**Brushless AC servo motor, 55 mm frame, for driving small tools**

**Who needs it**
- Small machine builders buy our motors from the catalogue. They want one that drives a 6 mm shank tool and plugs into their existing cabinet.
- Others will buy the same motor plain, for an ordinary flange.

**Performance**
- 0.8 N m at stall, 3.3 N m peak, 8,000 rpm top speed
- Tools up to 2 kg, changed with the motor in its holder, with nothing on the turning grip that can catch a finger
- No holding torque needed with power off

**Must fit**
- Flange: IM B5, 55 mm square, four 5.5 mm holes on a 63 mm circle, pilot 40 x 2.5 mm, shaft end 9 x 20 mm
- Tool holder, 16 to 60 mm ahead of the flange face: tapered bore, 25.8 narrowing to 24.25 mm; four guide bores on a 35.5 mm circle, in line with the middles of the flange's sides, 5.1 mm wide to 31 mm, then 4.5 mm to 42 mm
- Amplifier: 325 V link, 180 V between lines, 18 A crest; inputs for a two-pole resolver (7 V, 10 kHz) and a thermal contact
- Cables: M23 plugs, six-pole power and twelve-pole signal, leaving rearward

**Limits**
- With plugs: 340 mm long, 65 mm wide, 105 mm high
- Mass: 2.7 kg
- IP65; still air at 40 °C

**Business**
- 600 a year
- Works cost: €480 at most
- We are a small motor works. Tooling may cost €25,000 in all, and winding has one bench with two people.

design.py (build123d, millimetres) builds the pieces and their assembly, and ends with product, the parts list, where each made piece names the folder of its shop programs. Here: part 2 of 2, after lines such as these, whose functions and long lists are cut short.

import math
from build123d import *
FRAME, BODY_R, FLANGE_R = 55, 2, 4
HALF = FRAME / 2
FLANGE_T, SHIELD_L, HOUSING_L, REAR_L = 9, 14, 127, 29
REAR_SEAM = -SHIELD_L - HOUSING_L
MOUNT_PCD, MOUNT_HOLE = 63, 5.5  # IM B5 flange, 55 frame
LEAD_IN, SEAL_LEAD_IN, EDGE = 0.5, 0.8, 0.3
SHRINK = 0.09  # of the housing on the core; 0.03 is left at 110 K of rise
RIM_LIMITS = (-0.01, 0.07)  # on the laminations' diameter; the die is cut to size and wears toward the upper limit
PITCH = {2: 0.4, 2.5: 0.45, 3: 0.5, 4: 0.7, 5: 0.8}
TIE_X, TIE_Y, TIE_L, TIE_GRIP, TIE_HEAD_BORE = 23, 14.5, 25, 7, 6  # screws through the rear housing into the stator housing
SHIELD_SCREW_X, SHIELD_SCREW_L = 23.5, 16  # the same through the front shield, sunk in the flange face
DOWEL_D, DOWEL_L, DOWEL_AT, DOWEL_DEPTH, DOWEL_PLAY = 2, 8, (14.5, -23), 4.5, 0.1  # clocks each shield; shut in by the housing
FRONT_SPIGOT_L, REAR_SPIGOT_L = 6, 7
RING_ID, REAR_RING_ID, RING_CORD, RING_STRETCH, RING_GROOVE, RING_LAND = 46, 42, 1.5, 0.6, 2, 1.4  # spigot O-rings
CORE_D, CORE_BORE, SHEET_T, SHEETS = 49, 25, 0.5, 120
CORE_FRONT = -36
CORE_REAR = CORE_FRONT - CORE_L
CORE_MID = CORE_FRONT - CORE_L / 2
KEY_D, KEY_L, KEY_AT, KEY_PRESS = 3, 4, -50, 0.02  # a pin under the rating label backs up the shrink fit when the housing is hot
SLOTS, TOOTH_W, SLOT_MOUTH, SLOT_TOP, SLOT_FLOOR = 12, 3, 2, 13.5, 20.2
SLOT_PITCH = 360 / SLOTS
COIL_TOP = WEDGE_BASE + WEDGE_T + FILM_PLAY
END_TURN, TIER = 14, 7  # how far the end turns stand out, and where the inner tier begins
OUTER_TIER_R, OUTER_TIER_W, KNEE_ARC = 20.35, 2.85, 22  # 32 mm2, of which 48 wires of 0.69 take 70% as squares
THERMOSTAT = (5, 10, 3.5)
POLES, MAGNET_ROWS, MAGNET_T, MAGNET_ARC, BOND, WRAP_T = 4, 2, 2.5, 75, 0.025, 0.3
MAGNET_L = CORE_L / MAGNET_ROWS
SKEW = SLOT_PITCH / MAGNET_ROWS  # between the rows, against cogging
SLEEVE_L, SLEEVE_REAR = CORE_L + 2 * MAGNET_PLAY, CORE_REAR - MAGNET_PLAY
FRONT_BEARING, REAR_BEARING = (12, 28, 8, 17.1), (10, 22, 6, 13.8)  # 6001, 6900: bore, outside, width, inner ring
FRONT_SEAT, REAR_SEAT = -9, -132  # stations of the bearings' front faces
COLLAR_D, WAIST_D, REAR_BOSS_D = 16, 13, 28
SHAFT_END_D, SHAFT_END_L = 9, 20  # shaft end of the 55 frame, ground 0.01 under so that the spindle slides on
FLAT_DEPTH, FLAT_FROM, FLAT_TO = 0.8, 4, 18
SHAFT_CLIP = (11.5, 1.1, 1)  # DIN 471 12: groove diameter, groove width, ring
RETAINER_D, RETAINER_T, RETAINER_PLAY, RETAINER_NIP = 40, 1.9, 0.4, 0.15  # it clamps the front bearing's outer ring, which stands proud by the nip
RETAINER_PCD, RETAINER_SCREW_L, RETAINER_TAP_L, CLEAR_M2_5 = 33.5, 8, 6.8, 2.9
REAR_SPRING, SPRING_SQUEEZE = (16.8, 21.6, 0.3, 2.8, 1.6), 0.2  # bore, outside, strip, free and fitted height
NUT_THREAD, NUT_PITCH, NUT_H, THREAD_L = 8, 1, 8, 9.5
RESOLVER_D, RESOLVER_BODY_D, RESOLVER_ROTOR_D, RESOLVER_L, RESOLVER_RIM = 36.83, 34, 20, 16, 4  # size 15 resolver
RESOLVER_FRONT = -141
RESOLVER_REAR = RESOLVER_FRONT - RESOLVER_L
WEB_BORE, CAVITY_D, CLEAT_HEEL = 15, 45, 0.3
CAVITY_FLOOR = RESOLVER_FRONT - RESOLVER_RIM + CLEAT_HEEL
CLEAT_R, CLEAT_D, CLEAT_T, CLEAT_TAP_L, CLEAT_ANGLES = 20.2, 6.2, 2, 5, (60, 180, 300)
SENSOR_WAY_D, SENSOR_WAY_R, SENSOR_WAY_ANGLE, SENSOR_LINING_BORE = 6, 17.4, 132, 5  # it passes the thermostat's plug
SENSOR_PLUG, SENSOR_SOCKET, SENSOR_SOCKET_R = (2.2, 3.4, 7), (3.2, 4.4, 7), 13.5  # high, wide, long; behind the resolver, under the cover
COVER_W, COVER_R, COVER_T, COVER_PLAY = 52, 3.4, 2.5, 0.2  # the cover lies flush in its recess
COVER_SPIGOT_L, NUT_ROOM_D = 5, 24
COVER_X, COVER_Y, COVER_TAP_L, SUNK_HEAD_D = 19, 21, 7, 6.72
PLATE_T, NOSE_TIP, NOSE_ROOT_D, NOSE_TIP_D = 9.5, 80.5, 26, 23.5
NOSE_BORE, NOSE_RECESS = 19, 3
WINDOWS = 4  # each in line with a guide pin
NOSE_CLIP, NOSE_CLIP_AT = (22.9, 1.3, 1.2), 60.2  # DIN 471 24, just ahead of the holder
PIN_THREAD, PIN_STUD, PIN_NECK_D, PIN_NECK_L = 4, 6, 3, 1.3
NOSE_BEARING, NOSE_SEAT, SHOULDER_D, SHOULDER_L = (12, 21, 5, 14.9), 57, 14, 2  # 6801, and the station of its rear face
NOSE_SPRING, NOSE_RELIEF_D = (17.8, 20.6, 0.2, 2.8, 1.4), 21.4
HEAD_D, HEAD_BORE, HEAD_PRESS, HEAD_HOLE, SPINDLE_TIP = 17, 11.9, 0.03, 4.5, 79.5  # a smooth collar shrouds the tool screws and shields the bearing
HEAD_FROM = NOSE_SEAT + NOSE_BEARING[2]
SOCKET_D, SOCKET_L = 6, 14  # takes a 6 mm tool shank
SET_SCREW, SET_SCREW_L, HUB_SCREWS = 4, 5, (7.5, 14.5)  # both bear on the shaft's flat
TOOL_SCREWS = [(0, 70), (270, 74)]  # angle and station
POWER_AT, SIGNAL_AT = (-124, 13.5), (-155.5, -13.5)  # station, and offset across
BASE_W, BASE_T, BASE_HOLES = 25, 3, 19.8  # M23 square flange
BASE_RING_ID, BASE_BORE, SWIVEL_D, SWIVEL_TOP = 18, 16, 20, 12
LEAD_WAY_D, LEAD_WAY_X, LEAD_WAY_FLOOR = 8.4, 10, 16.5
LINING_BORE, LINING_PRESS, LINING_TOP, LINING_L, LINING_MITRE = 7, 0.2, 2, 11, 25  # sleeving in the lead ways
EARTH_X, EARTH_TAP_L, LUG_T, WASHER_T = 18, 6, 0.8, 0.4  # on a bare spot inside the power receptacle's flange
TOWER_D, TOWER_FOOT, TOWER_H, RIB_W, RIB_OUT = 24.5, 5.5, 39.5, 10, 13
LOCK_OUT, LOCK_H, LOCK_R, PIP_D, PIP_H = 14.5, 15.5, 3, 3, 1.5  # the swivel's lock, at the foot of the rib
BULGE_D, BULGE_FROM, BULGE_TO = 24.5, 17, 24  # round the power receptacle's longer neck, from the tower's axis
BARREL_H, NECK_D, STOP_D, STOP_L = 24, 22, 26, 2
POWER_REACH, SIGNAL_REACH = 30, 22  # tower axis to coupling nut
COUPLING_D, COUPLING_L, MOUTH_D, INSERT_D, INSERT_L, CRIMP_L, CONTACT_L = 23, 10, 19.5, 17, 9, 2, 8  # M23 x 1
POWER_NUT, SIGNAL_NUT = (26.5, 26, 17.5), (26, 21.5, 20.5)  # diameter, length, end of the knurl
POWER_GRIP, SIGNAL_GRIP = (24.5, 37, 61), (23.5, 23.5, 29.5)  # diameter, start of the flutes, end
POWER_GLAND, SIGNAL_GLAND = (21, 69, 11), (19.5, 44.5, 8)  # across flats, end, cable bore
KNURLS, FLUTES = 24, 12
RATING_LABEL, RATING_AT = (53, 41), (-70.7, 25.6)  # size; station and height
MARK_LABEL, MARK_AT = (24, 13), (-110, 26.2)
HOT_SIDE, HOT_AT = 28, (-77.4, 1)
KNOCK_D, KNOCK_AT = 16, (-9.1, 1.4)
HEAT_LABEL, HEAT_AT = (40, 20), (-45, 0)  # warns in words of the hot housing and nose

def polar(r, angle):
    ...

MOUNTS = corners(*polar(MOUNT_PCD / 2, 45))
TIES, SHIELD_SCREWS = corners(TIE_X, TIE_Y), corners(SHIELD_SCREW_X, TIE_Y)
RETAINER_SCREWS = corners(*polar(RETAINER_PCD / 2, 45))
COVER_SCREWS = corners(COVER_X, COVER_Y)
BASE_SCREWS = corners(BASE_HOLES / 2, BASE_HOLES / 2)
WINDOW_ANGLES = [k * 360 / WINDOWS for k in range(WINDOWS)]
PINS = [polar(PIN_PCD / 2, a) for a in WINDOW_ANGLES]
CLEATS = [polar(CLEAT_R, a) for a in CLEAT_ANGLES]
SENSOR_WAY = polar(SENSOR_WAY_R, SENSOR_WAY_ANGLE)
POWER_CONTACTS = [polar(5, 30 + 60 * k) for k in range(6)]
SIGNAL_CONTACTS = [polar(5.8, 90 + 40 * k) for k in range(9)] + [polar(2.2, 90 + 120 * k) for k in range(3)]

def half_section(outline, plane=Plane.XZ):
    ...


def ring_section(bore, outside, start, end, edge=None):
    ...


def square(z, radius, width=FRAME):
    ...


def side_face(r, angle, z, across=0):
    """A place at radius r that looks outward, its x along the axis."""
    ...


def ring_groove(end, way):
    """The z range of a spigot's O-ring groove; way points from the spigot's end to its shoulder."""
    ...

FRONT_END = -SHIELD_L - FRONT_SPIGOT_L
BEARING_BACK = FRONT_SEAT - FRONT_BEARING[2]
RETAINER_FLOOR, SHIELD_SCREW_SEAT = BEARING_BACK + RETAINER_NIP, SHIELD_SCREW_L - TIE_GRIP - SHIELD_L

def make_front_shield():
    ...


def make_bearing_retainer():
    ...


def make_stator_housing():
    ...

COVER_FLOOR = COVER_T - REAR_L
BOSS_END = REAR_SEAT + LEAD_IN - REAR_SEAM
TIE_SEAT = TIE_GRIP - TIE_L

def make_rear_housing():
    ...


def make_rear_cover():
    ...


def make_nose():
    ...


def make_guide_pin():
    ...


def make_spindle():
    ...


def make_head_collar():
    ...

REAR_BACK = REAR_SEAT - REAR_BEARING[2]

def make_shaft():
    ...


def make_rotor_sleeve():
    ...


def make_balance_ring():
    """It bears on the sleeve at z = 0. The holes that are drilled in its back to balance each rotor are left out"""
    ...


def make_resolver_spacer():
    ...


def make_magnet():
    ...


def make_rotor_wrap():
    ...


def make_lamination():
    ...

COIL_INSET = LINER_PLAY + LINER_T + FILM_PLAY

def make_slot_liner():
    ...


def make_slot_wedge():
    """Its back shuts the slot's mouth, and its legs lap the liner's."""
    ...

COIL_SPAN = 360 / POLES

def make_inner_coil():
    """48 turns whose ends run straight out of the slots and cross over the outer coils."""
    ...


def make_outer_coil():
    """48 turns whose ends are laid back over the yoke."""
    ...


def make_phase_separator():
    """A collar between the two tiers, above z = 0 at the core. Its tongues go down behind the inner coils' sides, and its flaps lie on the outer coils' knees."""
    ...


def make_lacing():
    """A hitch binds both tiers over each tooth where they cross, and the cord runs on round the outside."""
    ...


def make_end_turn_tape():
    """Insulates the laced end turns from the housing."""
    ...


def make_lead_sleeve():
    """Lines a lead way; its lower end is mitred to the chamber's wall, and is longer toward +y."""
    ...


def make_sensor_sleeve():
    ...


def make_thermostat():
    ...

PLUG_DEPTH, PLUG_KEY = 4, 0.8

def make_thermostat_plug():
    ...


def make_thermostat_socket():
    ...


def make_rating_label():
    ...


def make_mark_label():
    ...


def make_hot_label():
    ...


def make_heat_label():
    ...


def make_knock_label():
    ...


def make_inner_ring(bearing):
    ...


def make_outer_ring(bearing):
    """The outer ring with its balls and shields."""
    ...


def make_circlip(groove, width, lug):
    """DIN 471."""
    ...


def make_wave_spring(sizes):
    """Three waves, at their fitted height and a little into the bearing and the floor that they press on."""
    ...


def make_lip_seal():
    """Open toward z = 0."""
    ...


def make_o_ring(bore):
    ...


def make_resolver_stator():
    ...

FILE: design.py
def make_resolver_rotor():
    bore = REAR_BEARING[0]
    with BuildPart() as rotor:
        revolve(half_section([(bore, 0, 0.2), (WAIST_D + 1, 0), (WAIST_D + 1, -1), (RESOLVER_ROTOR_D, -1, LEAD_IN), (RESOLVER_ROTOR_D, 1 - RESOLVER_L, LEAD_IN),
                              (WAIST_D + 1, 1 - RESOLVER_L), (WAIST_D + 1, -RESOLVER_L), (bore, -RESOLVER_L, 0.2)]), Axis.Z)
    return rotor.part


def make_cleat():
    """A synchro clamp; +x points outward. Its screw pulls between the heel on the floor and the toe on the resolver's rim."""
    with BuildPart() as cleat:
        with BuildSketch():
            Circle(CLEAT_D / 2)
            Circle(1.1, mode=Mode.SUBTRACT)
            with Locations((2, 0)):
                Rectangle(CLEAT_D, CLEAT_D, align=(Align.MIN, Align.CENTER), mode=Mode.SUBTRACT)
        extrude(amount=CLEAT_HEEL + CLEAT_T)
        with Locations((1.2, 0, 0)):
            Box(CLEAT_D, CLEAT_D, 2 * CLEAT_HEEL, align=(Align.MAX, Align.CENTER, Align.CENTER), mode=Mode.SUBTRACT)
    return cleat.part


LUG_REACH, LUG_BARREL, LUG_H = 4.7, 3, 7


def make_earth_lug():
    """A ring terminal whose barrel is bent up."""
    with BuildPart() as lug:
        with BuildSketch():
            Circle(3)
            Rectangle(LUG_REACH, LUG_BARREL - 0.6, align=(Align.MIN, Align.CENTER))
            Circle(1.6, mode=Mode.SUBTRACT)
        extrude(amount=LUG_T)
        with BuildSketch():
            with Locations((LUG_REACH, 0)):
                Circle(LUG_BARREL / 2)
        extrude(amount=LUG_H)
    return lug.part


def make_earth_washer():
    """DIN 6798 A, with its teeth pressed flat."""
    with BuildPart() as washer:
        with BuildSketch():
            Circle(3)
            Circle(1.6, mode=Mode.SUBTRACT)
            with PolarLocations(3, 9):
                Rectangle(1.4, 0.3, mode=Mode.SUBTRACT)
        extrude(amount=WASHER_T)
    return washer.part


def hexagon(z, across_flats, turn=0):
    with BuildSketch(Plane.XY.offset(z)) as sketch:
        RegularPolygon(across_flats / 2, 6, major_radius=False, rotation=turn)
    return sketch.sketch


def screw_shank(d, length):
    return [(d, 0), (d, -length, 0.12 * d), (0, -length)]


def make_cap_screw(d, length):
    head, key = {2: (3.8, 1.5), 3: (5.5, 2.5), 5: (8.5, 4)}[d]
    with BuildPart() as screw:
        revolve(half_section([(0, d), (head, d, d / 10), (head, 0), *screw_shank(d, length)]), Axis.Z)
        extrude(hexagon(d, key), amount=-0.55 * d, mode=Mode.SUBTRACT)
    return screw.part


def make_button_screw(d, length):
    head, high, key = {2.5: (4.7, 1.4, 1.5), 3: (5.7, 1.65, 2)}[d]
    dome = [(0, high), (0.45 * head, high), (0.72 * head, 0.73 * high), (0.9 * head, 0.4 * high), (head, 0.15 * high), (head, 0)]
    with BuildPart() as screw:
        revolve(half_section(dome + screw_shank(d, length)), Axis.Z)
        extrude(hexagon(high, key), amount=-0.6 * high, mode=Mode.SUBTRACT)
    return screw.part


def make_sunk_screw(length):
    high = (SUNK_HEAD_D - 3) / 2
    with BuildPart() as screw:
        revolve(half_section([(0, 0), (SUNK_HEAD_D, 0), (3, -high), *screw_shank(3, length)[1:]]), Axis.Z)
        extrude(hexagon(0, 2), amount=-1.1, mode=Mode.SUBTRACT)
    return screw.part


def make_set_screw():
    with BuildPart() as screw:
        revolve(half_section([(0, 0), *screw_shank(SET_SCREW, SET_SCREW_L)]), Axis.Z)
        extrude(hexagon(0, 2), amount=-1.56, mode=Mode.SUBTRACT)
    return screw.part


def make_shaft_nut():
    """It bears on z = 0; the cone is the part that is squeezed to lock."""
    with BuildPart() as nut:
        revolve(half_section([(NUT_THREAD, 0), (13, 0), (15.2, 0.8), (15.2, NUT_H - 3), (10.5, NUT_H), (NUT_THREAD, NUT_H)]), Axis.Z)
        extrude(hexagon(0, 13), amount=NUT_H, mode=Mode.INTERSECT)
    return nut.part


def make_dowel(d, length):
    with BuildPart() as dowel:
        revolve(half_section([(0, 0), (d, 0, d / 10), (d, length, d / 10), (0, length)]), Axis.Z)
    return dowel.part


# ---------------------------------------------------------------- receptacles: z up from the housing's top, the barrel toward -x
# The seals within receptacles and plugs come with them and are left out
BEAD, BEAD_AT, LATCH_AT, LATCH_L = 0.6, SWIVEL_TOP - 2, 3, 2
BASE_GROOVE_DEPTH = 1.15


def make_receptacle_base():
    with BuildPart() as base:
        extrude(square(0, 2.5, BASE_W), amount=BASE_T)
        revolve(half_section([(BASE_BORE, BASE_T), (TOWER_D - 1.2, BASE_T), (TOWER_D - 1.2, TOWER_FOOT), (SWIVEL_D, TOWER_FOOT), (SWIVEL_D, BEAD_AT),
                              (SWIVEL_D + BEAD, BEAD_AT), (SWIVEL_D - BEAD, SWIVEL_TOP), (BASE_BORE, SWIVEL_TOP)]), Axis.Z)
        Hole(BASE_BORE / 2)
        revolve(ring_section(BASE_RING_ID - 0.4, BASE_RING_ID + 2 * RING_CORD + 0.6, 0, BASE_GROOVE_DEPTH), Axis.Z, mode=Mode.SUBTRACT)
        with Locations(*BASE_SCREWS):
            Hole(2.7 / 2)
    return base.part


def make_receptacle_shell(reach):
    barrel = Plane(origin=(-reach, 0, BARREL_H), x_dir=(0, 0, 1), z_dir=(0, -1, 0))
    axis = Axis(barrel.origin, barrel.y_dir)
    with BuildPart() as shell:
        with BuildSketch(Plane.XY.offset(TOWER_FOOT)):
            Circle(TOWER_D / 2)
        extrude(amount=TOWER_H - TOWER_FOOT)
        fillet(shell.edges().sort_by(Axis.Z)[-1], 0.8)
        with BuildSketch(Plane.XY.offset(TOWER_FOOT)):
            with Locations((RIB_OUT / 2, 0)):
                RectangleRounded(RIB_OUT, RIB_W, 1)
        extrude(amount=TOWER_H - TOWER_FOOT - 1)
        with BuildSketch(Plane.XY.offset(TOWER_FOOT)):
            with Locations((LOCK_OUT / 2, 0)):
                RectangleRounded(LOCK_OUT, RIB_W + 1, LOCK_R)
        extrude(amount=LOCK_H - TOWER_FOOT)
        with BuildSketch(Plane.XY.offset(LOCK_H)):
            with Locations((LOCK_OUT - PIP_D / 2 - EDGE, 0)):
                Circle(PIP_D / 2)
        extrude(amount=PIP_H)
        revolve(half_section([(0, -reach), (NECK_D, -reach), (NECK_D, -STOP_L - 3), (STOP_D, -STOP_L), (STOP_D, 0, EDGE), (COUPLING_D, 0),
                              (COUPLING_D, COUPLING_L, LEAD_IN), (0, COUPLING_L)], barrel), axis)
        if reach > BULGE_TO:
            revolve(half_section([(0, BULGE_FROM - reach), (BULGE_D, BULGE_FROM - reach, 1.5), (BULGE_D, BULGE_TO - reach, 1.5), (0, BULGE_TO - reach)], barrel), axis)
        revolve(half_section([(0, TOWER_FOOT), (SWIVEL_D + 0.05, TOWER_FOOT), (SWIVEL_D + 0.05, BEAD_AT), (SWIVEL_D + BEAD + 0.1, BEAD_AT), (SWIVEL_D + BEAD + 0.1, SWIVEL_TOP + 0.2),
                              (SWIVEL_D - 1, SWIVEL_TOP + 0.2), (SWIVEL_D - 1, TOWER_H - 3), (0, TOWER_H - 3)]), Axis.Z, mode=Mode.SUBTRACT)
        revolve(half_section([(0, -reach), (INSERT_D - 1.4, -reach), (INSERT_D - 1.4, -INSERT_L), (INSERT_D + 0.05, -INSERT_L),
                              (INSERT_D + 0.05, -LATCH_AT - LATCH_L), (INSERT_D + BEAD + 0.1, -LATCH_AT - LATCH_L), (INSERT_D + BEAD + 0.1, -LATCH_AT),
                              (INSERT_D + 0.05, -LATCH_AT), (INSERT_D + 0.05, 0), (MOUTH_D, 0), (MOUTH_D, COUPLING_L), (0, COUPLING_L)], barrel), axis, mode=Mode.SUBTRACT)
        with Locations((-reach - COUPLING_L / 2 + 0.5, 0, BARREL_H + MOUTH_D / 2)):
            Box(COUPLING_L - 1, 1.6, 1.6)  # the key
    return shell.part


# ---------------------------------------------------------------- inserts and plugs: z rearward from the receptacle's stop, y up
def make_pin_insert(contacts, d):
    with BuildPart() as insert:
        revolve(half_section([(0, -INSERT_L), (INSERT_D, -INSERT_L, EDGE), (INSERT_D, -LATCH_AT - LATCH_L), (INSERT_D + BEAD, -LATCH_AT),
                              (INSERT_D, -LATCH_AT), (INSERT_D, 0), (0, 0)]), Axis.Z)
        with BuildSketch(Plane.XY.offset(-INSERT_L - CRIMP_L)):
            with Locations(*contacts):
                Circle(d / 2)
        extrude(amount=CRIMP_L + INSERT_L + CONTACT_L)
    return insert.part


def make_socket_insert(contacts, d):
    with BuildPart() as insert:
        revolve(half_section([(0, 0.2), (INSERT_D, 0.2, EDGE), (INSERT_D, 2 * CONTACT_L), (0, 2 * CONTACT_L)]), Axis.Z)
        with Locations(*contacts):
            Hole(d / 2, CONTACT_L + 1)
    return insert.part


def make_coupling_nut(nut):
    d, length, knurl_end = nut
    with BuildPart() as ring:
        revolve(half_section([(COUPLING_D, 0, EDGE), (d, 0, 0.7), (d, length, 0.7), (MOUTH_D + 0.2, length), (MOUTH_D + 0.2, COUPLING_L + 3), (COUPLING_D, COUPLING_L + 3)]), Axis.Z)
        with BuildSketch(Plane.XY.offset(1.2)):
            with PolarLocations(d / 2 + 4.9, KNURLS):
                Circle(5.1)
        extrude(amount=knurl_end - 1.2, mode=Mode.SUBTRACT)
        if length - knurl_end > 2:
            revolve(ring_section(d - 1, d + 1, knurl_end, knurl_end + 0.6), Axis.Z, mode=Mode.SUBTRACT)
    return ring.part


def make_plug_shell(nut, grip, gland):
    (d, flutes_from, end), (across_flats, tail, cable) = grip, gland
    start, over_corners = nut[1] + EDGE, across_flats * 1.14
    with BuildPart() as shell:
        revolve(half_section([(INSERT_D, 0.2), (MOUTH_D - 0.2, 0.2, EDGE), (MOUTH_D - 0.2, COUPLING_L), (COUPLING_D - 1, COUPLING_L), (COUPLING_D - 1, COUPLING_L + 3),
                              (MOUTH_D, COUPLING_L + 3), (MOUTH_D, start), (d, start, LEAD_IN), (d, flutes_from - 0.8), (d - 0.8, flutes_from - 0.4), (d, flutes_from),
                              (d, end, LEAD_IN), (INSERT_D + 2, end), (INSERT_D + 2, end + EDGE), (over_corners, end + EDGE, LEAD_IN), (over_corners, tail, 1), (cable, tail, LEAD_IN),
                              (cable, end - 2), (INSERT_D - 2, end - 4), (INSERT_D - 2, 2 * CONTACT_L), (INSERT_D, 2 * CONTACT_L)]), Axis.Z)
        with BuildSketch(Plane.XY.offset(flutes_from + 1)):
            with PolarLocations(d / 2 + 1.7, FLUTES):
                Circle(2.2)
        extrude(amount=end - flutes_from - 2, mode=Mode.SUBTRACT)
        with BuildSketch(Plane.XY.offset(tail)):
            Circle(d)
            RegularPolygon(across_flats / 2, 6, major_radius=False, mode=Mode.SUBTRACT)
        extrude(amount=-min(tail - end - EDGE, 12), mode=Mode.SUBTRACT)
        with Locations((0, MOUTH_D / 2, 0)):
            Box(1.8, 1.8, 2 * COUPLING_L - 1, mode=Mode.SUBTRACT)  # the keyway
    return shell.part


# ================================================================ places
AXIS = Plane(origin=(0, 0, HALF), x_dir=(0, 1, 0), z_dir=(1, 0, 0)).location
FLIP = Rotation(180, 0, 0)


def station(z, x=0, y=0, turn=0):
    return AXIS * Location((x, y, z), (0, 0, turn))


def on_top(at, z=0, dx=0, dy=0):
    return Location((at[0] + dx, at[1] + dy, FRAME + z))


def on_side(at):
    return Location((at[0], -HALF, at[1]), (90, 0, 0))


def on_barrel(at, reach):
    return Plane(origin=(at[0] - reach, at[1], FRAME + BARREL_H), x_dir=(0, -1, 0), z_dir=(-1, 0, 0)).location


if __name__ == "__main__":
    POWER, SIGNAL = on_barrel(POWER_AT, POWER_REACH), on_barrel(SIGNAL_AT, SIGNAL_REACH)
    COVER_AT, EARTH_AT = REAR_SEAM + COVER_FLOOR, (POWER_AT[0], EARTH_X)
    SLOT_ANGLES = [SLOT_PITCH * k for k in range(SLOTS)]
    OUTER_COILS = [COIL_SPAN / 2 + 120 * k for k in range(3)]
    INNER_COILS = [a + 60 for a in OUTER_COILS]
    COIL_R = (COIL_TOP + SLOT_FLOOR - COIL_INSET) / 2
    THERMOSTAT_ANGLE, LUG_TURN = 112, 205
    CORE_ENDS = [station(CORE_FRONT, turn=OUTER_COILS[0]), station(CORE_REAR, turn=OUTER_COILS[0]) * FLIP]
    NORTH_POLES, SOUTH_POLES = [[(row, k * COIL_SPAN + row * SKEW) for row in range(MAGNET_ROWS) for k in range(first, POLES, 2)] for first in (0, 1)]
    FINGER_TURN = (MAGNET_ARC + COIL_SPAN) / 2
    SOCKET_AT = RESOLVER_REAR - SENSOR_SOCKET[1] / 2

    lamination, liner, wedge, magnet = make_lamination(), make_slot_liner(), make_slot_wedge(), make_magnet()
    inner_coil, outer_coil, pin, cleat, dowel = make_inner_coil(), make_outer_coil(), make_guide_pin(), make_cleat(), make_dowel(DOWEL_D, DOWEL_L)
    tie_screw, nose_screw, cleat_screw, base_screw = make_cap_screw(3, TIE_L), make_cap_screw(5, 16), make_cap_screw(2, 6), make_button_screw(2.5, 6)
    cover_screw, set_screw, base = make_sunk_screw(8), make_set_screw(), make_receptacle_base()
    rear_ring, base_ring, tape, lead_sleeve = make_o_ring(REAR_RING_ID), make_o_ring(BASE_RING_ID), make_end_turn_tape(), make_lead_sleeve()
    shield_screw, retainer_screw = make_cap_screw(3, SHIELD_SCREW_L), make_button_screw(2.5, RETAINER_SCREW_L)
    separator, lacing, balance_ring = make_phase_separator(), make_lacing(), make_balance_ring()

    assembly = Compound(children=[
        station(0) * make_front_shield(),  # Front shield-1
        station(-SHIELD_L) * make_stator_housing(),  # Stator housing-1
        station(REAR_SEAM) * make_rear_housing(),  # Rear housing-1
        station(COVER_AT) * make_rear_cover(),  # Rear cover-1
        station(sum(ring_groove(COVER_AT + COVER_SPIGOT_L, -1)) / 2) * rear_ring,  # Cover O-ring-1
        *[station(COVER_AT - COVER_T, *p) * FLIP * cover_screw for p in COVER_SCREWS],  # Cover screw
        *[station(REAR_SEAM + TIE_SEAT, *p) * FLIP * tie_screw for p in TIES],  # Tie screw
        *[station(SHIELD_SCREW_SEAT, *p) * shield_screw for p in SHIELD_SCREWS],  # Shield screw
        *[station(z - DOWEL_L / 2, *DOWEL_AT) * dowel for z in (-SHIELD_L, REAR_SEAM)],  # Dowel
        station(sum(ring_groove(FRONT_END, 1)) / 2) * make_o_ring(RING_ID),  # Body O-ring-1
        station(sum(ring_groove(REAR_SEAM + REAR_SPIGOT_L, -1)) / 2) * rear_ring,  # Rear O-ring-1
        station(0) * make_nose(),  # Nose-1
        *[station(-FLANGE_T, *p) * FLIP * nose_screw for p in MOUNTS],  # Nose screw
        *[station(PLATE_T, *p, a + 30) * pin for p, a in zip(PINS, WINDOW_ANGLES)],  # Guide pin
        station(NOSE_CLIP_AT) * make_circlip(NOSE_CLIP, 3, 4.4),  # Nose circlip-1
        *[station(CORE_REAR + k * SHEET_T) * lamination for k in range(SHEETS)],  # Lamination
        *[station(CORE_MID, turn=a) * liner for a in SLOT_ANGLES],  # Slot liner
        *[station(CORE_MID, turn=a) * wedge for a in SLOT_ANGLES],  # Slot wedge
        *[station(CORE_MID, turn=a) * outer_coil for a in OUTER_COILS],  # Outer coil
        *[station(CORE_MID, turn=a) * inner_coil for a in INNER_COILS],  # Inner coil
        *[end * separator for end in CORE_ENDS],  # Phase separator
        *[end * lacing for end in CORE_ENDS],  # Lacing
        station(CORE_REAR - END_TURN, *polar(COIL_R, THERMOSTAT_ANGLE), THERMOSTAT_ANGLE) * make_thermostat(),  # Thermostat-1
        *[station(z) * tape for z in (CORE_FRONT, CORE_REAR - END_TURN)],  # End turn tape
        AXIS * side_face(HALF - KEY_L, 180, KEY_AT).location * make_dowel(KEY_D, KEY_L),  # Core key-1
        *[on_top((at[0], side * LEAD_WAY_X), LINING_TOP) * Rotation(0, 0, 90 - 90 * side) * lead_sleeve for at, side in ((POWER_AT, 1), (SIGNAL_AT, -1))],  # Lead sleeve
        station(REAR_SEAM, *SENSOR_WAY) * make_sensor_sleeve(),  # Sensor sleeve-1
        station(SOCKET_AT, y=SENSOR_SOCKET_R) * make_thermostat_plug(),  # Thermostat plug-1
        station(SOCKET_AT, y=SENSOR_SOCKET_R) * make_thermostat_socket(),  # Thermostat socket-1
        on_top(EARTH_AT) * Rotation(0, 0, LUG_TURN) * make_earth_lug(),  # Earth lug-1
        on_top(EARTH_AT, LUG_T) * make_earth_washer(),  # Earth washer-1
        on_top(EARTH_AT, LUG_T + WASHER_T) * make_button_screw(3, 6),  # Earth screw-1
        station(0) * make_shaft(),  # Shaft-1
        station(SLEEVE_REAR) * make_rotor_sleeve(),  # Rotor sleeve-1
        station(SLEEVE_REAR + SLEEVE_L, turn=FINGER_TURN + SKEW) * FLIP * balance_ring,  # Balance ring-1
        station(SLEEVE_REAR, turn=FINGER_TURN) * balance_ring,  # Balance ring-2
        *[station(CORE_REAR + row * MAGNET_L, turn=a) * magnet for row, a in NORTH_POLES],  # Magnet
        *[station(CORE_REAR + row * MAGNET_L, turn=a) * magnet for row, a in SOUTH_POLES],  # South magnet
        station(SLEEVE_REAR) * make_rotor_wrap(),  # Rotor wrap-1
        station(BEARING_BACK) * make_inner_ring(FRONT_BEARING),  # Front bearing inner ring-1
        station(BEARING_BACK) * make_outer_ring(FRONT_BEARING),  # Front bearing outer ring-1
        station(REAR_BACK) * make_inner_ring(REAR_BEARING),  # Rear bearing inner ring-1
        station(REAR_BACK) * make_outer_ring(REAR_BEARING),  # Rear bearing outer ring-1
        station(FRONT_SEAT) * make_circlip(SHAFT_CLIP, 1.8, 3.3),  # Shaft circlip-1
        station(BEARING_BACK - RETAINER_T) * make_bearing_retainer(),  # Bearing retainer-1
        *[station(BEARING_BACK - RETAINER_T, *p) * FLIP * retainer_screw for p in RETAINER_SCREWS],  # Retainer screw
        station(REAR_BACK - REAR_SPRING[4] - SPRING_SQUEEZE / 2) * make_wave_spring(REAR_SPRING),  # Wave spring-1
        station(0) * FLIP * make_lip_seal(),  # Lip seal-1
        station(0) * make_spindle(),  # Spindle-1
        station(0) * make_head_collar(),  # Head collar-1
        station(NOSE_SEAT) * make_inner_ring(NOSE_BEARING),  # Nose bearing inner ring-1
        station(NOSE_SEAT) * make_outer_ring(NOSE_BEARING),  # Nose bearing outer ring-1
        station(HEAD_FROM - SPRING_SQUEEZE / 2) * make_wave_spring(NOSE_SPRING),  # Nose spring-1
        *[AXIS * side_face(SHAFT_END_D / 2 - FLAT_DEPTH + SET_SCREW_L, 90, z).location * set_screw for z in HUB_SCREWS],  # Hub screw
        *[AXIS * side_face(SOCKET_D / 2 + SET_SCREW_L, a, z).location * set_screw for a, z in TOOL_SCREWS],  # Tool screw
        station(RESOLVER_FRONT) * make_resolver_spacer(),  # Resolver spacer-1
        station(RESOLVER_FRONT) * make_resolver_rotor(),  # Resolver rotor-1
        station(RESOLVER_FRONT) * make_resolver_stator(),  # Resolver stator-1
        station(RESOLVER_REAR) * FLIP * make_shaft_nut(),  # Shaft nut-1
        *[station(CAVITY_FLOOR, *p, a) * FLIP * cleat for p, a in zip(CLEATS, CLEAT_ANGLES)],  # Cleat
        *[station(CAVITY_FLOOR - CLEAT_HEEL - CLEAT_T, *p) * FLIP * cleat_screw for p in CLEATS],  # Cleat screw
        *[on_top(at, BASE_GROOVE_DEPTH / 2) * base_ring for at in (POWER_AT, SIGNAL_AT)],  # Base O-ring
        *[on_top(at) * base for at in (POWER_AT, SIGNAL_AT)],  # Receptacle base
        *[on_top(at, BASE_T, *p) * base_screw for at in (POWER_AT, SIGNAL_AT) for p in BASE_SCREWS],  # Base screw
        on_top(POWER_AT) * make_receptacle_shell(POWER_REACH),  # Power receptacle-1
        on_top(SIGNAL_AT) * make_receptacle_shell(SIGNAL_REACH),  # Signal receptacle-1
        POWER * make_pin_insert(POWER_CONTACTS, 2),  # Power pin insert-1
        SIGNAL * make_pin_insert(SIGNAL_CONTACTS, 1),  # Signal pin insert-1
        POWER * make_socket_insert(POWER_CONTACTS, 2),  # Power socket insert-1
        SIGNAL * make_socket_insert(SIGNAL_CONTACTS, 1),  # Signal socket insert-1
        POWER * make_plug_shell(POWER_NUT, POWER_GRIP, POWER_GLAND),  # Power plug-1
        SIGNAL * make_plug_shell(SIGNAL_NUT, SIGNAL_GRIP, SIGNAL_GLAND),  # Signal plug-1
        POWER * make_coupling_nut(POWER_NUT),  # Power coupling nut-1
        SIGNAL * make_coupling_nut(SIGNAL_NUT),  # Signal coupling nut-1
        on_side(RATING_AT) * make_rating_label(),  # Rating label-1
        on_side(MARK_AT) * make_mark_label(),  # Mark label-1
        on_top(HOT_AT) * make_hot_label(),  # Hot label-1
        on_top(HEAT_AT) * make_heat_label(),  # Heat label-1
        on_top(KNOCK_AT) * make_knock_label(),  # Knock label-1
    ])

    def copies(name, count):
        return [f"{name}-{k}" for k in range(1, count + 1)]

    def made(folder, material, finish):
        return {"folder": folder, "material": material, "finish": finish}

    def bought(name, material, finish, grams, **more):
        return {"bought": name, "material": material, "finish": finish, "grams": grams, **more}

    def locked(screw, **more):
        return {"bought": f"{screw} with locking patch", **more}

    def wave_spring(sizes, newtons, grams):
        bore, outside, strip, free, room = sizes
        return bought(f"wave spring {bore} x {outside} x {strip}, {free} free, {newtons} N at {room}", "spring steel", "blackened steel", grams, flexible=True)

    def thread(male, d, pitch, start, end):
        return {"threads": [{"male": male, "d": d, "pitch": pitch, "from": start, "to": end}]}

    def barrel_thread(reach):
        return thread(True, COUPLING_D, 1, [-reach, 0, BARREL_H], [-reach - COUPLING_L, 0, BARREL_H])

    def put(names, way, travel, **more):
        return {"put": [names] if isinstance(names, str) else names, "from": way, "travel": travel, **more}

    def point(z, r, angle):
        x, y = polar(r, angle)
        return [z, x, HALF + y]

    def outward(angle):
        return [0, *polar(1, angle)]

    def lead(d, colour, *way):
        return {"d": d, "finish": f"{colour} plastic", "through": [["stator", list(p), list(heading)] for p, heading in way]}

    def contact_end(at, reach, contact):
        return (at[0] - reach + INSERT_L + CRIMP_L, at[1] - contact[0], FRAME + BARREL_H + contact[1]), BACK

    def tower_way(at, reach, contact, lane):
        """Up through the sleeve and the tower, and round into a contact's crimp barrel; lane keeps the leads side by side."""
        x, y = at[0] + lane[0], math.copysign(LEAD_WAY_X, at[1]) + lane[1]
        return [((x, y, FRAME + LINING_TOP - LINING_L + 2), UP), ((x, y, FRAME + SWIVEL_TOP), UP), contact_end(at, reach, contact)]

    def round_about(angle, way=1):
        return [0, *polar(way, angle + 90)]

    def phase_lead(colour, start, contact, lane):
        (z, r), angle = start
        return lead(PHASE_LEAD, colour, (point(z, r, angle), BACK), *tower_way(POWER_AT, POWER_REACH, POWER_CONTACTS[contact], lane))

    def jumper(start, end, r, z):
        """A sleeved link that runs round behind the rear end turns, from one coil to another."""
        (from_at, a), (to_at, b) = start, end
        way, steps = math.copysign(1, b - a), max(round((abs(b - a) - 50) / 30), 1)
        angles = [a + way * 25 + (b - a - way * 50) * k / steps for k in range(steps + 1)]
        return lead(LINK, "white", (point(*from_at, a), BACK), *[(point(z, r, t), round_about(t, way)) for t in angles], (point(*to_at, b), AHEAD))

    def resolver_lead(colour, contact, lane):
        y = lane[1] - LEAD_WAY_X
        start = (SIGNAL_AT[0] + lane[0], y, HALF + math.sqrt((RESOLVER_BODY_D / 2) ** 2 - y ** 2))
        return lead(SIGNAL_LEAD, colour, (start, UP), *tower_way(SIGNAL_AT, SIGNAL_REACH, SIGNAL_CONTACTS[contact], lane))

    def thermostat_lead(side):
        """Through the rear housing's wall, past the resolver's rim and round behind it to the plug."""
        y, z = polar(SENSOR_LEAD_R, SENSOR_WAY_ANGLE - side * 1.5)
        x, height = SOCKET_AT + side * 0.6, HALF + SENSOR_SOCKET_R
        return lead(SIGNAL_LEAD, "white", (point(CORE_REAR - END_TURN - THERMOSTAT[2], COIL_R, THERMOSTAT_ANGLE - side * 6), BACK),
                    ((REAR_SEAM + BOSS_END + 1, y, HALF + z), BACK), ((x + 3.5, y, HALF + z), BACK), ((x, y + 3.5, HALF + z - LEAD_IN), ACROSS),
                    ((x, PLUG_DEPTH - SENSOR_SOCKET[2] / 2 - SENSOR_PLUG[2], height), ACROSS))

    def socket_lead(contact, side):
        """From the thermostat's socket back over its top, behind the resolver, and up the signal tower."""
        x, y, height, bend = SOCKET_AT + side * 0.6, SENSOR_SOCKET[2] / 2, HALF + SENSOR_SOCKET_R, 3
        return lead(SIGNAL_LEAD, "white", ((x, y, height), ACROSS), ((x, y + bend, height + bend), UP), ((x, y, height + 2 * bend), LEFT),
                    ((x + 1, -y - 1, height + 1.6 * bend), LEFT), *tower_way(SIGNAL_AT, SIGNAL_REACH, SIGNAL_CONTACTS[contact], (-2.2, 1.2 + side * 0.5))[1:])

    PHASE_LEAD, SIGNAL_LEAD, LINK = 1.6, 0.9, 1.2  # 0.75 and 0.14 mm2 in PTFE; the coil's own wire in glass sleeving
    SENSOR_LEAD_R = RESOLVER_D / 2 + 0.7
    INNER_END, OUTER_END = (CORE_REAR - END_TURN, COIL_R), (CORE_REAR - END_TURN, OUTER_TIER_R + 1)
    LUG_END = (*[a + b for a, b in zip(EARTH_AT, polar(LUG_REACH, LUG_TURN))], FRAME + LUG_H)
    AHEAD, BACK, UP, DOWN, ACROSS, LEFT = [1, 0, 0], [-1, 0, 0], [0, 0, 1], [0, 0, -1], [0, 1, 0], [0, -1, 0]
    SHEET_COPIES, MAGNETS = copies("Lamination", SHEETS), copies("Magnet", len(NORTH_POLES)) + copies("South magnet", len(SOUTH_POLES))
    LINERS, WEDGES, TAPES = copies("Slot liner", SLOTS), copies("Slot wedge", SLOTS), copies("End turn tape", 2)
    SEPARATORS, LACINGS, RINGS = copies("Phase separator", 2), copies("Lacing", 2), copies("Balance ring", 2)
    OUTER_SLOTS, INNER_SLOTS = [[(4 * k + side) % SLOTS for k in range(3) for side in sides] for sides in ((0, 3), (2, 5))]
    ARC = "NdFeB arc magnet N42UH, 18.45 x 2.5 x 30, 75 degrees, magnetised through its thickness"
    SENSOR_CONNECTOR = "keyed crimp connector, 2 poles, 1.25 mm pitch, 1 A 50 V, 125 C"
    RESOLVER = "size 15 brushless resolver, 2 poles, 7 V 10 kHz, 10 mm bore"
    SEALED_BEARING = "ball bearing 6801 2RS C3, 12 x 21 x 5, FKM seals, high-temperature grease"
    POWER_PLUG, SIGNAL_PLUG = "M23 power plug, 6 contacts, 28 A 630 V, IP67", "M23 signal plug, 12 contacts, 7 A 160 V, IP67"
    WIRE = "enamelled copper winding wire 0.63 mm, class H, 48 turns"
    NUT_THREADS = thread(False, COUPLING_D, 1, [0, 0, 0], [0, 0, COUPLING_L])

    product = {
        "name": "Brushless AC servo motor, 55 mm frame, with nose and M23 plugs",
        "yearly": 600,
        "pieces": {
            "Front shield": made("front_shield", "aluminium 6061-T6", "black paint"),
            "Stator housing": made("stator_housing", "aluminium 6061-T6", "black paint"),
            "Rear housing": made("rear_housing", "aluminium 6061-T6", "black paint"),
            "Rear cover": made("rear_cover", "aluminium 6061-T6", "black paint"),
            "Nose": {**made("nose", "aluminium 6061-T6", "polished aluminium"),
                     "threads": [{"male": False, "d": PIN_THREAD, "pitch": PITCH[PIN_THREAD], "from": [*p, NOSE_RECESS], "to": [*p, PLATE_T]} for p in PINS]},
            # The guide pins' studs are set in thread locker; the thread alone is listed
            "Guide pin": {**made("guide_pin", "stainless steel 420", "stainless steel"),
                          **thread(True, PIN_THREAD, PITCH[PIN_THREAD], [0, 0, -PIN_NECK_L], [0, 0, -PIN_STUD])},
            "Spindle": made("spindle", "stainless steel 303", "stainless steel"),
            "Head collar": made("head_collar", "aluminium 6061-T6", "polished aluminium"),
            "Shaft": made("shaft", "steel C45", "steel"),  # the lip's track is induction hardened to 55 HRC, then ground
            "Balance ring": made("balance_ring", "brass C360", "brass"),
            "Bearing retainer": made("bearing_retainer", "structural steel S355", "zinc steel"),
            "Rotor sleeve": made("rotor_sleeve", "alloy steel 42CrMo4", "steel"),  # quenched and tempered as sold
            "Resolver spacer": made("resolver_spacer", "stainless steel 303", "stainless steel"),
            "Lamination": made("lamination", "electrical steel M400-50A", "steel"),
            "Slot liner": made("slot_liner", "PET", "#e8dfc4 plastic"),
            "Slot wedge": made("slot_wedge", "PET", "#e8dfc4 plastic"),
            "Rating label": made("rating_label", "PET", "#b9b8b0 plastic"),
            "Mark label": made("mark_label", "PET", "#b9b8b0 plastic"),
            "Hot label": made("hot_label", "PET", "#d6c81e plastic"),
            "Heat label": made("heat_label", "PET", "#d6c81e plastic"),
            "Knock label": made("knock_label", "PET", "#c0402a plastic"),
            # The wire is bought and the coils are wound here; each is drawn as one solid bundle
            "Outer coil": bought(WIRE, "copper", "copper", 28),
            "Inner coil": bought(WIRE, "copper", "copper", 28),
            "Phase separator": bought("aramid paper tape 12 x 0.18, class H, snipped and folded in", "aramid paper", "#e8dfc4 plastic", 0.3),
            "Lacing": bought("flat braided glass lacing tape 1.5 x 0.12, class H", "glass fibre", "white plastic", 0.1),
            "End turn tape": bought("polyimide tape 14 x 0.06, three layers", "polyimide", "#b5651d plastic", 0.5),
            "Lead sleeve": bought("silicone sleeving 7 x 0.8, cut to length", "silicone", "white rubber", 0.3),
            "Sensor sleeve": bought("silicone sleeving 5 x 0.6, cut to length", "silicone", "white rubber", 0.1),
            "Thermostat": bought("winding thermostat 145 C, normally closed", "PPS-GF40", "white plastic", 1),
            "Thermostat plug": bought(SENSOR_CONNECTOR, "PBT-GF30 V0", "white plastic", 0.1),
            "Thermostat socket": bought(SENSOR_CONNECTOR, "PBT-GF30 V0", "white plastic", 0.1),
            "Magnet": bought(f"{ARC}, north outside", "neodymium", "nickel", 7.7),
            "South magnet": bought(f"{ARC}, south outside", "neodymium", "nickel", 7.7),
            "Rotor wrap": bought("epoxy glass banding tape 0.1 mm, three layers", "glass fibre", "#2c2a20 plastic", 2.5),
            "Front bearing inner ring": {"bought": "BEARING 6001"},
            "Front bearing outer ring": {"bought": "BEARING 6001"},
            "Rear bearing inner ring": {"bought": "BEARING 6900"},
            "Rear bearing outer ring": {"bought": "BEARING 6900"},
            "Nose bearing inner ring": bought(SEALED_BEARING, "bearing steel 100Cr6", "steel", 2),
            "Nose bearing outer ring": bought(SEALED_BEARING, "bearing steel 100Cr6", "steel", 4),
            "Shaft circlip": bought("circlip DIN 471 12 x 1", "spring steel", "blackened steel", 0.5, flexible=True),
            "Nose circlip": bought("circlip DIN 471 24 x 1.2", "spring steel", "blackened steel", 1.8, flexible=True),
            "Wave spring": wave_spring(REAR_SPRING, 60, 0.4),
            "Nose spring": wave_spring(NOSE_SPRING, 12, 0.15),
            "Lip seal": bought("rotary shaft seal 12 x 22 x 5 FKM, stainless spring, greased", "rubber FKM", "#5a3a2a rubber", 3),
            "Body O-ring": {"bought": f"ORING {RING_ID}x{RING_CORD}", "material": "rubber FKM"},
            "Rear O-ring": {"bought": f"ORING {REAR_RING_ID}x{RING_CORD}", "material": "rubber FKM"},
            "Cover O-ring": {"bought": f"ORING {REAR_RING_ID}x{RING_CORD}", "material": "rubber FKM"},
            "Base O-ring": {"bought": f"ORING {BASE_RING_ID}x{RING_CORD}", "material": "rubber FKM"},
            "Resolver rotor": bought(RESOLVER, "steel", "steel", 22),
            "Resolver stator": bought(RESOLVER, "steel", "steel", 58),
            "Cleat": bought("synchro clamp for M2", "stainless steel 303", "stainless steel", 0.4),
            "Earth lug": bought("ring terminal M3, 0.75 mm2", "copper", "tin", 0.5),
            "Earth washer": bought("serrated lock washer DIN 6798 A 3.2", "spring steel", "zinc steel", 0.06),
            "Receptacle base": bought("M23 swivel flange, 25 x 25", "zinc", "black paint", 16),
            "Power receptacle": bought("M23 angled power receptacle shell, IP67", "zinc", "black paint", 60, **barrel_thread(POWER_REACH)),
            "Signal receptacle": bought("M23 angled signal receptacle shell, IP67", "zinc", "black paint", 52, **barrel_thread(SIGNAL_REACH)),
            "Power pin insert": bought("M23 connector insert, 6 pins, 28 A 630 V", "PA6-GF30 V0", "#e07820 plastic", 7),
            "Signal pin insert": bought("M23 connector insert, 12 pins, 7 A 160 V", "PA6-GF30 V0", "#3c8c46 plastic", 5),
            "Power socket insert": bought(POWER_PLUG, "PA6-GF30 V0", "#e07820 plastic", 9),
            "Signal socket insert": bought(SIGNAL_PLUG, "PA6-GF30 V0", "#3c8c46 plastic", 7),
            "Power plug": bought(POWER_PLUG, "brass C360", "nickel", 90),
            "Signal plug": bought(SIGNAL_PLUG, "brass C360", "nickel", 54),
            "Power coupling nut": bought(POWER_PLUG, "brass C360", "nickel", 36, **NUT_THREADS),
            "Signal coupling nut": bought(SIGNAL_PLUG, "brass C360", "nickel", 26, **NUT_THREADS),
            "Tie screw": locked(f"ISO4762 M3x{TIE_L}", finish="zinc steel"),
            "Shield screw": locked(f"ISO4762 M3x{SHIELD_SCREW_L}", finish="zinc steel"),
            "Retainer screw": locked(f"ISO7380 M2.5x{RETAINER_SCREW_L}"),
            "Nose screw": locked("ISO4762 M5x16", finish="zinc steel"),
            "Base screw": locked("ISO7380 M2.5x6", finish="black paint"),
            "Cleat screw": locked("ISO4762 M2x6"),
            "Cover screw": locked("ISO10642 M3x8", finish="zinc steel"),
            "Earth screw": {"bought": "ISO7380 M3x6"},
            "Hub screw": locked(f"ISO4026 M{SET_SCREW}x{SET_SCREW_L}"),
            "Tool screw": locked(f"ISO4026 M{SET_SCREW}x{SET_SCREW_L}"),  # the patch keeps them set while no tool is in
            "Shaft nut": bought(f"all-metal lock nut ISO 10513 M{NUT_THREAD} x {NUT_PITCH}", "steel", "zinc steel", 5,
                                **thread(False, NUT_THREAD, NUT_PITCH, [0, 0, 0], [0, 0, NUT_H])),
            "Dowel": {"bought": f"ISO2338 {DOWEL_D}x{DOWEL_L}"},
            "Core key": {"bought": f"ISO2338 {KEY_D}x{KEY_L}"},
        },
        "bodies": {
            "stator": ["Front shield-1"],
            "rotor": ["Shaft-1", "Rotor sleeve-1", *RINGS, *MAGNETS, "Rotor wrap-1", "Front bearing inner ring-1", "Rear bearing inner ring-1", "Shaft circlip-1",
                      "Spindle-1", "Head collar-1", "Nose bearing inner ring-1", *copies("Hub screw", 2), *copies("Tool screw", 2),
                      "Resolver spacer-1", "Resolver rotor-1", "Shaft nut-1"],
        },
        "joins": [
            *[[a, b, "glue"] for a, b in zip(SHEET_COPIES, SHEET_COPIES[1:])],  # bonding varnish
            *[[sheet, "Stator housing-1", "press"] for sheet in SHEET_COPIES],
            *[[part, SHEET_COPIES[SHEETS // 2], "glue"] for part in LINERS],
            *[[f"Outer coil-{k // 2 + 1}", part[slot], "glue"] for k, slot in enumerate(OUTER_SLOTS) for part in (LINERS, WEDGES)],
            *[[f"Inner coil-{k // 2 + 1}", part[slot], "glue"] for k, slot in enumerate(INNER_SLOTS) for part in (LINERS, WEDGES)],
            ["Thermostat-1", "Inner coil-1", "glue"],
            *[[film, coil, "glue"] for film in SEPARATORS + LACINGS for coil in copies("Outer coil", 3)],
            *[[band, cord, "glue"] for band, cord in zip(TAPES, LACINGS)],
            ["Thermostat socket-1", "Resolver stator-1", "glue"],
            ["Core key-1", "Stator housing-1", "press"],  # with sealant; shut in between the core and the label
            *[[part, "Shaft-1", "press"] for part in ("Rotor sleeve-1", *RINGS)],
            *[[m, "Rotor sleeve-1", "glue"] for m in MAGNETS],
            *[["Rotor wrap-1", part, "glue"] for part in MAGNETS + RINGS],  # its epoxy binds the rings' fingers as well
            ["Front bearing inner ring-1", "Shaft-1", "press"],
            ["Rear bearing inner ring-1", "Shaft-1", "press"],
            ["Shaft circlip-1", "Shaft-1", "snap"],
            ["Nose circlip-1", "Nose-1", "snap"],
            *[[part, "Spindle-1", "press"] for part in ("Nose bearing inner ring-1", "Head collar-1")],
            ["Lip seal-1", "Front shield-1", "press"],
            ["Lead sleeve-1", "Stator housing-1", "press"],
            *[[sleeve, "Rear housing-1", "press"] for sleeve in ("Lead sleeve-2", "Sensor sleeve-1")],
            ["Power receptacle-1", "Receptacle base-1", "snap"],
            ["Signal receptacle-1", "Receptacle base-2", "snap"],
            ["Power pin insert-1", "Power receptacle-1", "snap"],
            ["Signal pin insert-1", "Signal receptacle-1", "snap"],
            *[[label, "Stator housing-1", "glue"] for label in ("Rating label-1", "Mark label-1", "Hot label-1", "Heat label-1")],
            *[["Knock label-1", piece, "glue"] for piece in ("Front shield-1", "Stator housing-1")],
        ],
        "joints": [{"name": "spin", "type": "hinge", "on": "stator", "moves": "rotor", "at": [0, 0, HALF], "axis": AHEAD}],
        # 96 turns a phase and 0.65 mWb a pole give 22 V at 1,000 rpm and 0.26 N m/A: 0.8 N m at 3.1 A, 3.3 N m at 18 A crest.
        # 0.8 N m is the rating at stall, and 8,000 rpm the top speed. Iron and bearing losses add 32 W there, so that in still air
        # at 40 C it gives 0.65 N m without a break at top speed, with the winding at 125 C; more is for a part of the cycle.
        "drives": [{"joint": "spin", "by": ["Inner coil-1", "Magnet-1"], "rated": 0.8, "peak": 3.3, "speed": 8000 * 6, "brake": False}],
        "tools": [{"on": "Spindle-1", "at": [SPINDLE_TIP, 0, HALF], "payload_kg": 2}],
        # The amplifier stands in a cabinet of its own, with the fuses, the current limit and the stop; there is no brake, board or fan.
        # Motor rail: amplifier with a 325 V link, 180 V rms (255 V crest) between lines, 3.1 A, 18 A crest -> power plug -> three pins
        # -> leads U, V, W -> two coils each -> star point. At 8,000 rpm the winding asks 190 V crest for 3.1 A, and 235 V for 18 A.
        # Earth: a fourth pin -> lug on the stator housing; unpainted joint faces and screws bond the rest. Two pins are free for a brake.
        # Resolver: amplifier, 7 V 10 kHz, 50 mA -> signal plug -> R1, R2; S1 to S4 return to its resolver input.
        # Thermostat: amplifier's 24 V, 10 mA input -> signal plug -> socket and plug behind the resolver -> two leads;
        # it opens at 145 C and the amplifier drops the torque.
        # The leads are laced to the end turns, and have a loop to draw the inserts out by; they are drawn taut
        "cables": [
            phase_lead("red", (OUTER_END, 22), 2, (0, 1.6)),
            phase_lead("black", (INNER_END, 20), 1, (-2.1, 0)),
            phase_lead("blue", ((INNER_END[0], COIL_TOP + 1.5), 62), 0, (0.2, -1.8)),
            lead(PHASE_LEAD, "green", (LUG_END, UP), ((*LUG_END[:2], FRAME + SWIVEL_TOP), UP), contact_end(POWER_AT, POWER_REACH, POWER_CONTACTS[4])),
            jumper((OUTER_END, 4), (INNER_END, -95), 17, INNER_END[0] - 6),
            jumper((INNER_END, 330), (OUTER_END, 144), 20.5, INNER_END[0] - 6),
            jumper((INNER_END, 140), (OUTER_END, 240), 15.5, INNER_END[0] - 5.5),
            jumper((OUTER_END, 135), (INNER_END, 219), 18.5, INNER_END[0] - 6),  # these two meet in the star point
            jumper((OUTER_END, 303), (INNER_END, 222), 13, INNER_END[0] - 5.5),
            resolver_lead("red", 5, (-0.7, -1)),
            resolver_lead("white", 4, (-0.7, 0.3)),
            resolver_lead("yellow", 3, (-0.7, 1.6)),
            resolver_lead("blue", 7, (0.6, -1)),
            resolver_lead("black", 9, (0.6, 0.3)),
            resolver_lead("orange", 2, (0.6, 1.6)),
            thermostat_lead(-1),
            thermostat_lead(1),
            socket_lead(8, -1),
            socket_lead(0, 1),
        ],
        "order": [
            {"group": "core", "steps": [
                {"put": [SHEET_COPIES[0]]},
                *[put(sheet, AHEAD, 5) for sheet in SHEET_COPIES[1:]],
                put(LINERS, AHEAD, 70),
                {"put": copies("Outer coil", 3), "in_place": "wound"},
                put([WEDGES[slot] for slot in OUTER_SLOTS], AHEAD, 85),
                put(SEPARATORS[0], AHEAD, 16),
                put(SEPARATORS[1], BACK, 16),
                put([WEDGES[slot] for slot in INNER_SLOTS], AHEAD, 85),  # the inserter draws these in together with their coils
                {"put": copies("Inner coil", 3), "in_place": "wound"},
                {"put": LACINGS, "in_place": "tied"},  # the end turns are then pressed to size in a die
                {"put": TAPES, "in_place": "wound"},
                put("Thermostat-1", BACK, 10)]},  # the core is then dipped in varnish, baked at 150 C and flash tested at 1.5 kV
            # At 200 C the housing is 0.12 larger than the core, which drops to its shoulder with the notch toward the key's hole.
            {"group": "wound housing", "steps": [{"put": ["Stator housing-1"]}, put("@core", AHEAD, 105), put("Core key-1", outward(180), 8)]},
            {"group": "magnet rotor", "steps": [
                {"put": ["Shaft-1"]},
                put(RINGS[0], BACK, 145),
                put("Rotor sleeve-1", BACK, 135),
                put(RINGS[1], BACK, 75),  # the press holds both rings by their fingers, turned against each other by the skew
                *[put(m, outward(a + MAGNET_ARC / 2), 10) for m, (_, a) in zip(MAGNETS, NORTH_POLES + SOUTH_POLES)],
                {"put": ["Rotor wrap-1"], "in_place": "wound"},  # once cured, the rotor is balanced to G2.5 by drilling both rings, with the flat filled
                put(["Rear bearing inner ring-1", "Rear bearing outer ring-1"], BACK, 35)]},
            {"group": "spindle", "steps": [
                {"put": ["Spindle-1"]},
                put(["Nose bearing inner ring-1", "Nose bearing outer ring-1"], AHEAD, 25),
                put("Head collar-1", AHEAD, 20),
                *[put(f"Tool screw-{k + 1}", outward(a), 12) for k, (a, _) in enumerate(TOOL_SCREWS)]]},  # in use, a key reaches them through the windows
            {"group": "nose", "steps": [{"put": ["Nose-1"]}, put(copies("Guide pin", WINDOWS), AHEAD, 80), put("Nose spring-1", BACK, 66)]},
            {"group": "rear end", "steps": [
                {"put": ["Rear housing-1"]},
                put("Dowel-2", AHEAD, 12),
                put("Rear O-ring-1", AHEAD, 10),
                put("Wave spring-1", AHEAD, 12),
                put("Sensor sleeve-1", AHEAD, 18)]},
            {"group": "cover", "steps": [{"put": ["Rear cover-1"]}, put("Cover O-ring-1", AHEAD, 8)]},
            {"put": ["Front shield-1"]},
            put("Dowel-1", BACK, 14),
            put("Body O-ring-1", BACK, 8),
            put(["Front bearing inner ring-1", "Front bearing outer ring-1"], BACK, 16),
            put("Bearing retainer-1", BACK, 8),
            put(copies("Retainer screw", 4), BACK, 12),
            put("@magnet rotor", BACK, 45),
            put("Shaft circlip-1", AHEAD, 32),
            put("Lip seal-1", AHEAD, 28),
            put("@wound housing", BACK, 160),  # on a slide, with the rotor held between centres; the rear ring leads it into the core
            put(copies("Shield screw", 4), AHEAD, 22),
            put("@rear end", BACK, 38),  # the thermostat's plug goes through its sleeve first, and the slack is drawn after it
            put(copies("Tie screw", 4), BACK, 40),
            put("Resolver spacer-1", BACK, 36),
            put(["Resolver rotor-1", "Resolver stator-1"], BACK, 32),
            put("Shaft nut-1", BACK, 16),  # clamps resolver rotor, spacer and bearing against the shoulder; a fixture holds the shaft by its flat
            put(copies("Cleat", 3), BACK, 28),
            put(copies("Cleat screw", 3), BACK, 32),  # tightened once the resolver's stator is turned to zero
            put(["Thermostat plug-1", "Thermostat socket-1"], BACK, 16),
            put(copies("Lead sleeve", 2), UP, 15),
            put("Earth lug-1", UP, 5),
            put("Earth washer-1", UP, 10),
            put("Earth screw-1", UP, 14),
            put(copies("Base O-ring", 2), UP, 5),
            put(copies("Receptacle base", 2), UP, 10),
            put(copies("Base screw", 8), UP, 18),
            put("Signal receptacle-1", UP, 12),
            put("Power receptacle-1", UP, 40),
            put(["Power pin insert-1", "Signal pin insert-1"], BACK, 25),
            put("@cover", BACK, 10),
            put(copies("Cover screw", 4), BACK, 12),
            put(["Rating label-1", "Mark label-1"], LEFT, 5),
            put(["Hot label-1", "Heat label-1", "Knock label-1"], UP, 5),
            put("@spindle", AHEAD, 22),
            put(copies("Hub screw", 2), UP, 12),
            put("@nose", AHEAD, 85),
            # The nose's screws are laid into the corner pockets from the side, where a ball-end key reaches them.
            *[{"put": [f"Nose screw-{k + 1}"], "path": [[-18, 0, 0], [0, math.copysign(12, x), 0]]} for k, (x, _) in enumerate(MOUNTS)],
            put(["Power plug-1", "Power coupling nut-1", "Power socket insert-1"], BACK, 15),
            put(["Signal plug-1", "Signal coupling nut-1", "Signal socket insert-1"], BACK, 15),
            put("Nose circlip-1", AHEAD, 22),  # packed loose; it goes on once the nose is through the holder
        ],
        "show": [
            {"move": {"spin": 90}, "seconds": 0.7},
            {"move": {"spin": 180}, "seconds": 0.7},
            {"move": {"spin": 270}, "seconds": 0.7},
            {"move": {"spin": 1440}, "seconds": 2.2, "steady": True},
            {"move": {"spin": 0}, "seconds": 2},
        ],
        "tolerances": {"Lamination": {"features": [{"at": [(CORE_D + SHRINK) / 2, 0, SHEET_T / 2], "size": list(RIM_LIMITS)}]}},
        "spec": {
            "size": [304, FRAME, FRAME + TOWER_H],
            "grams": 2150,
            "volts": 180,
            "ip": 65,  # with cables in the plugs' glands
            "mates": [["Front shield-1", f"PCD {MOUNT_PCD}"]],
            "loads": [{"joint": "spin", "newton_metres": 3.3}, {"on": "Spindle-1", "newtons": 20, "way": DOWN, "at": [SPINDLE_TIP, 0, HALF]}],
        },
    }
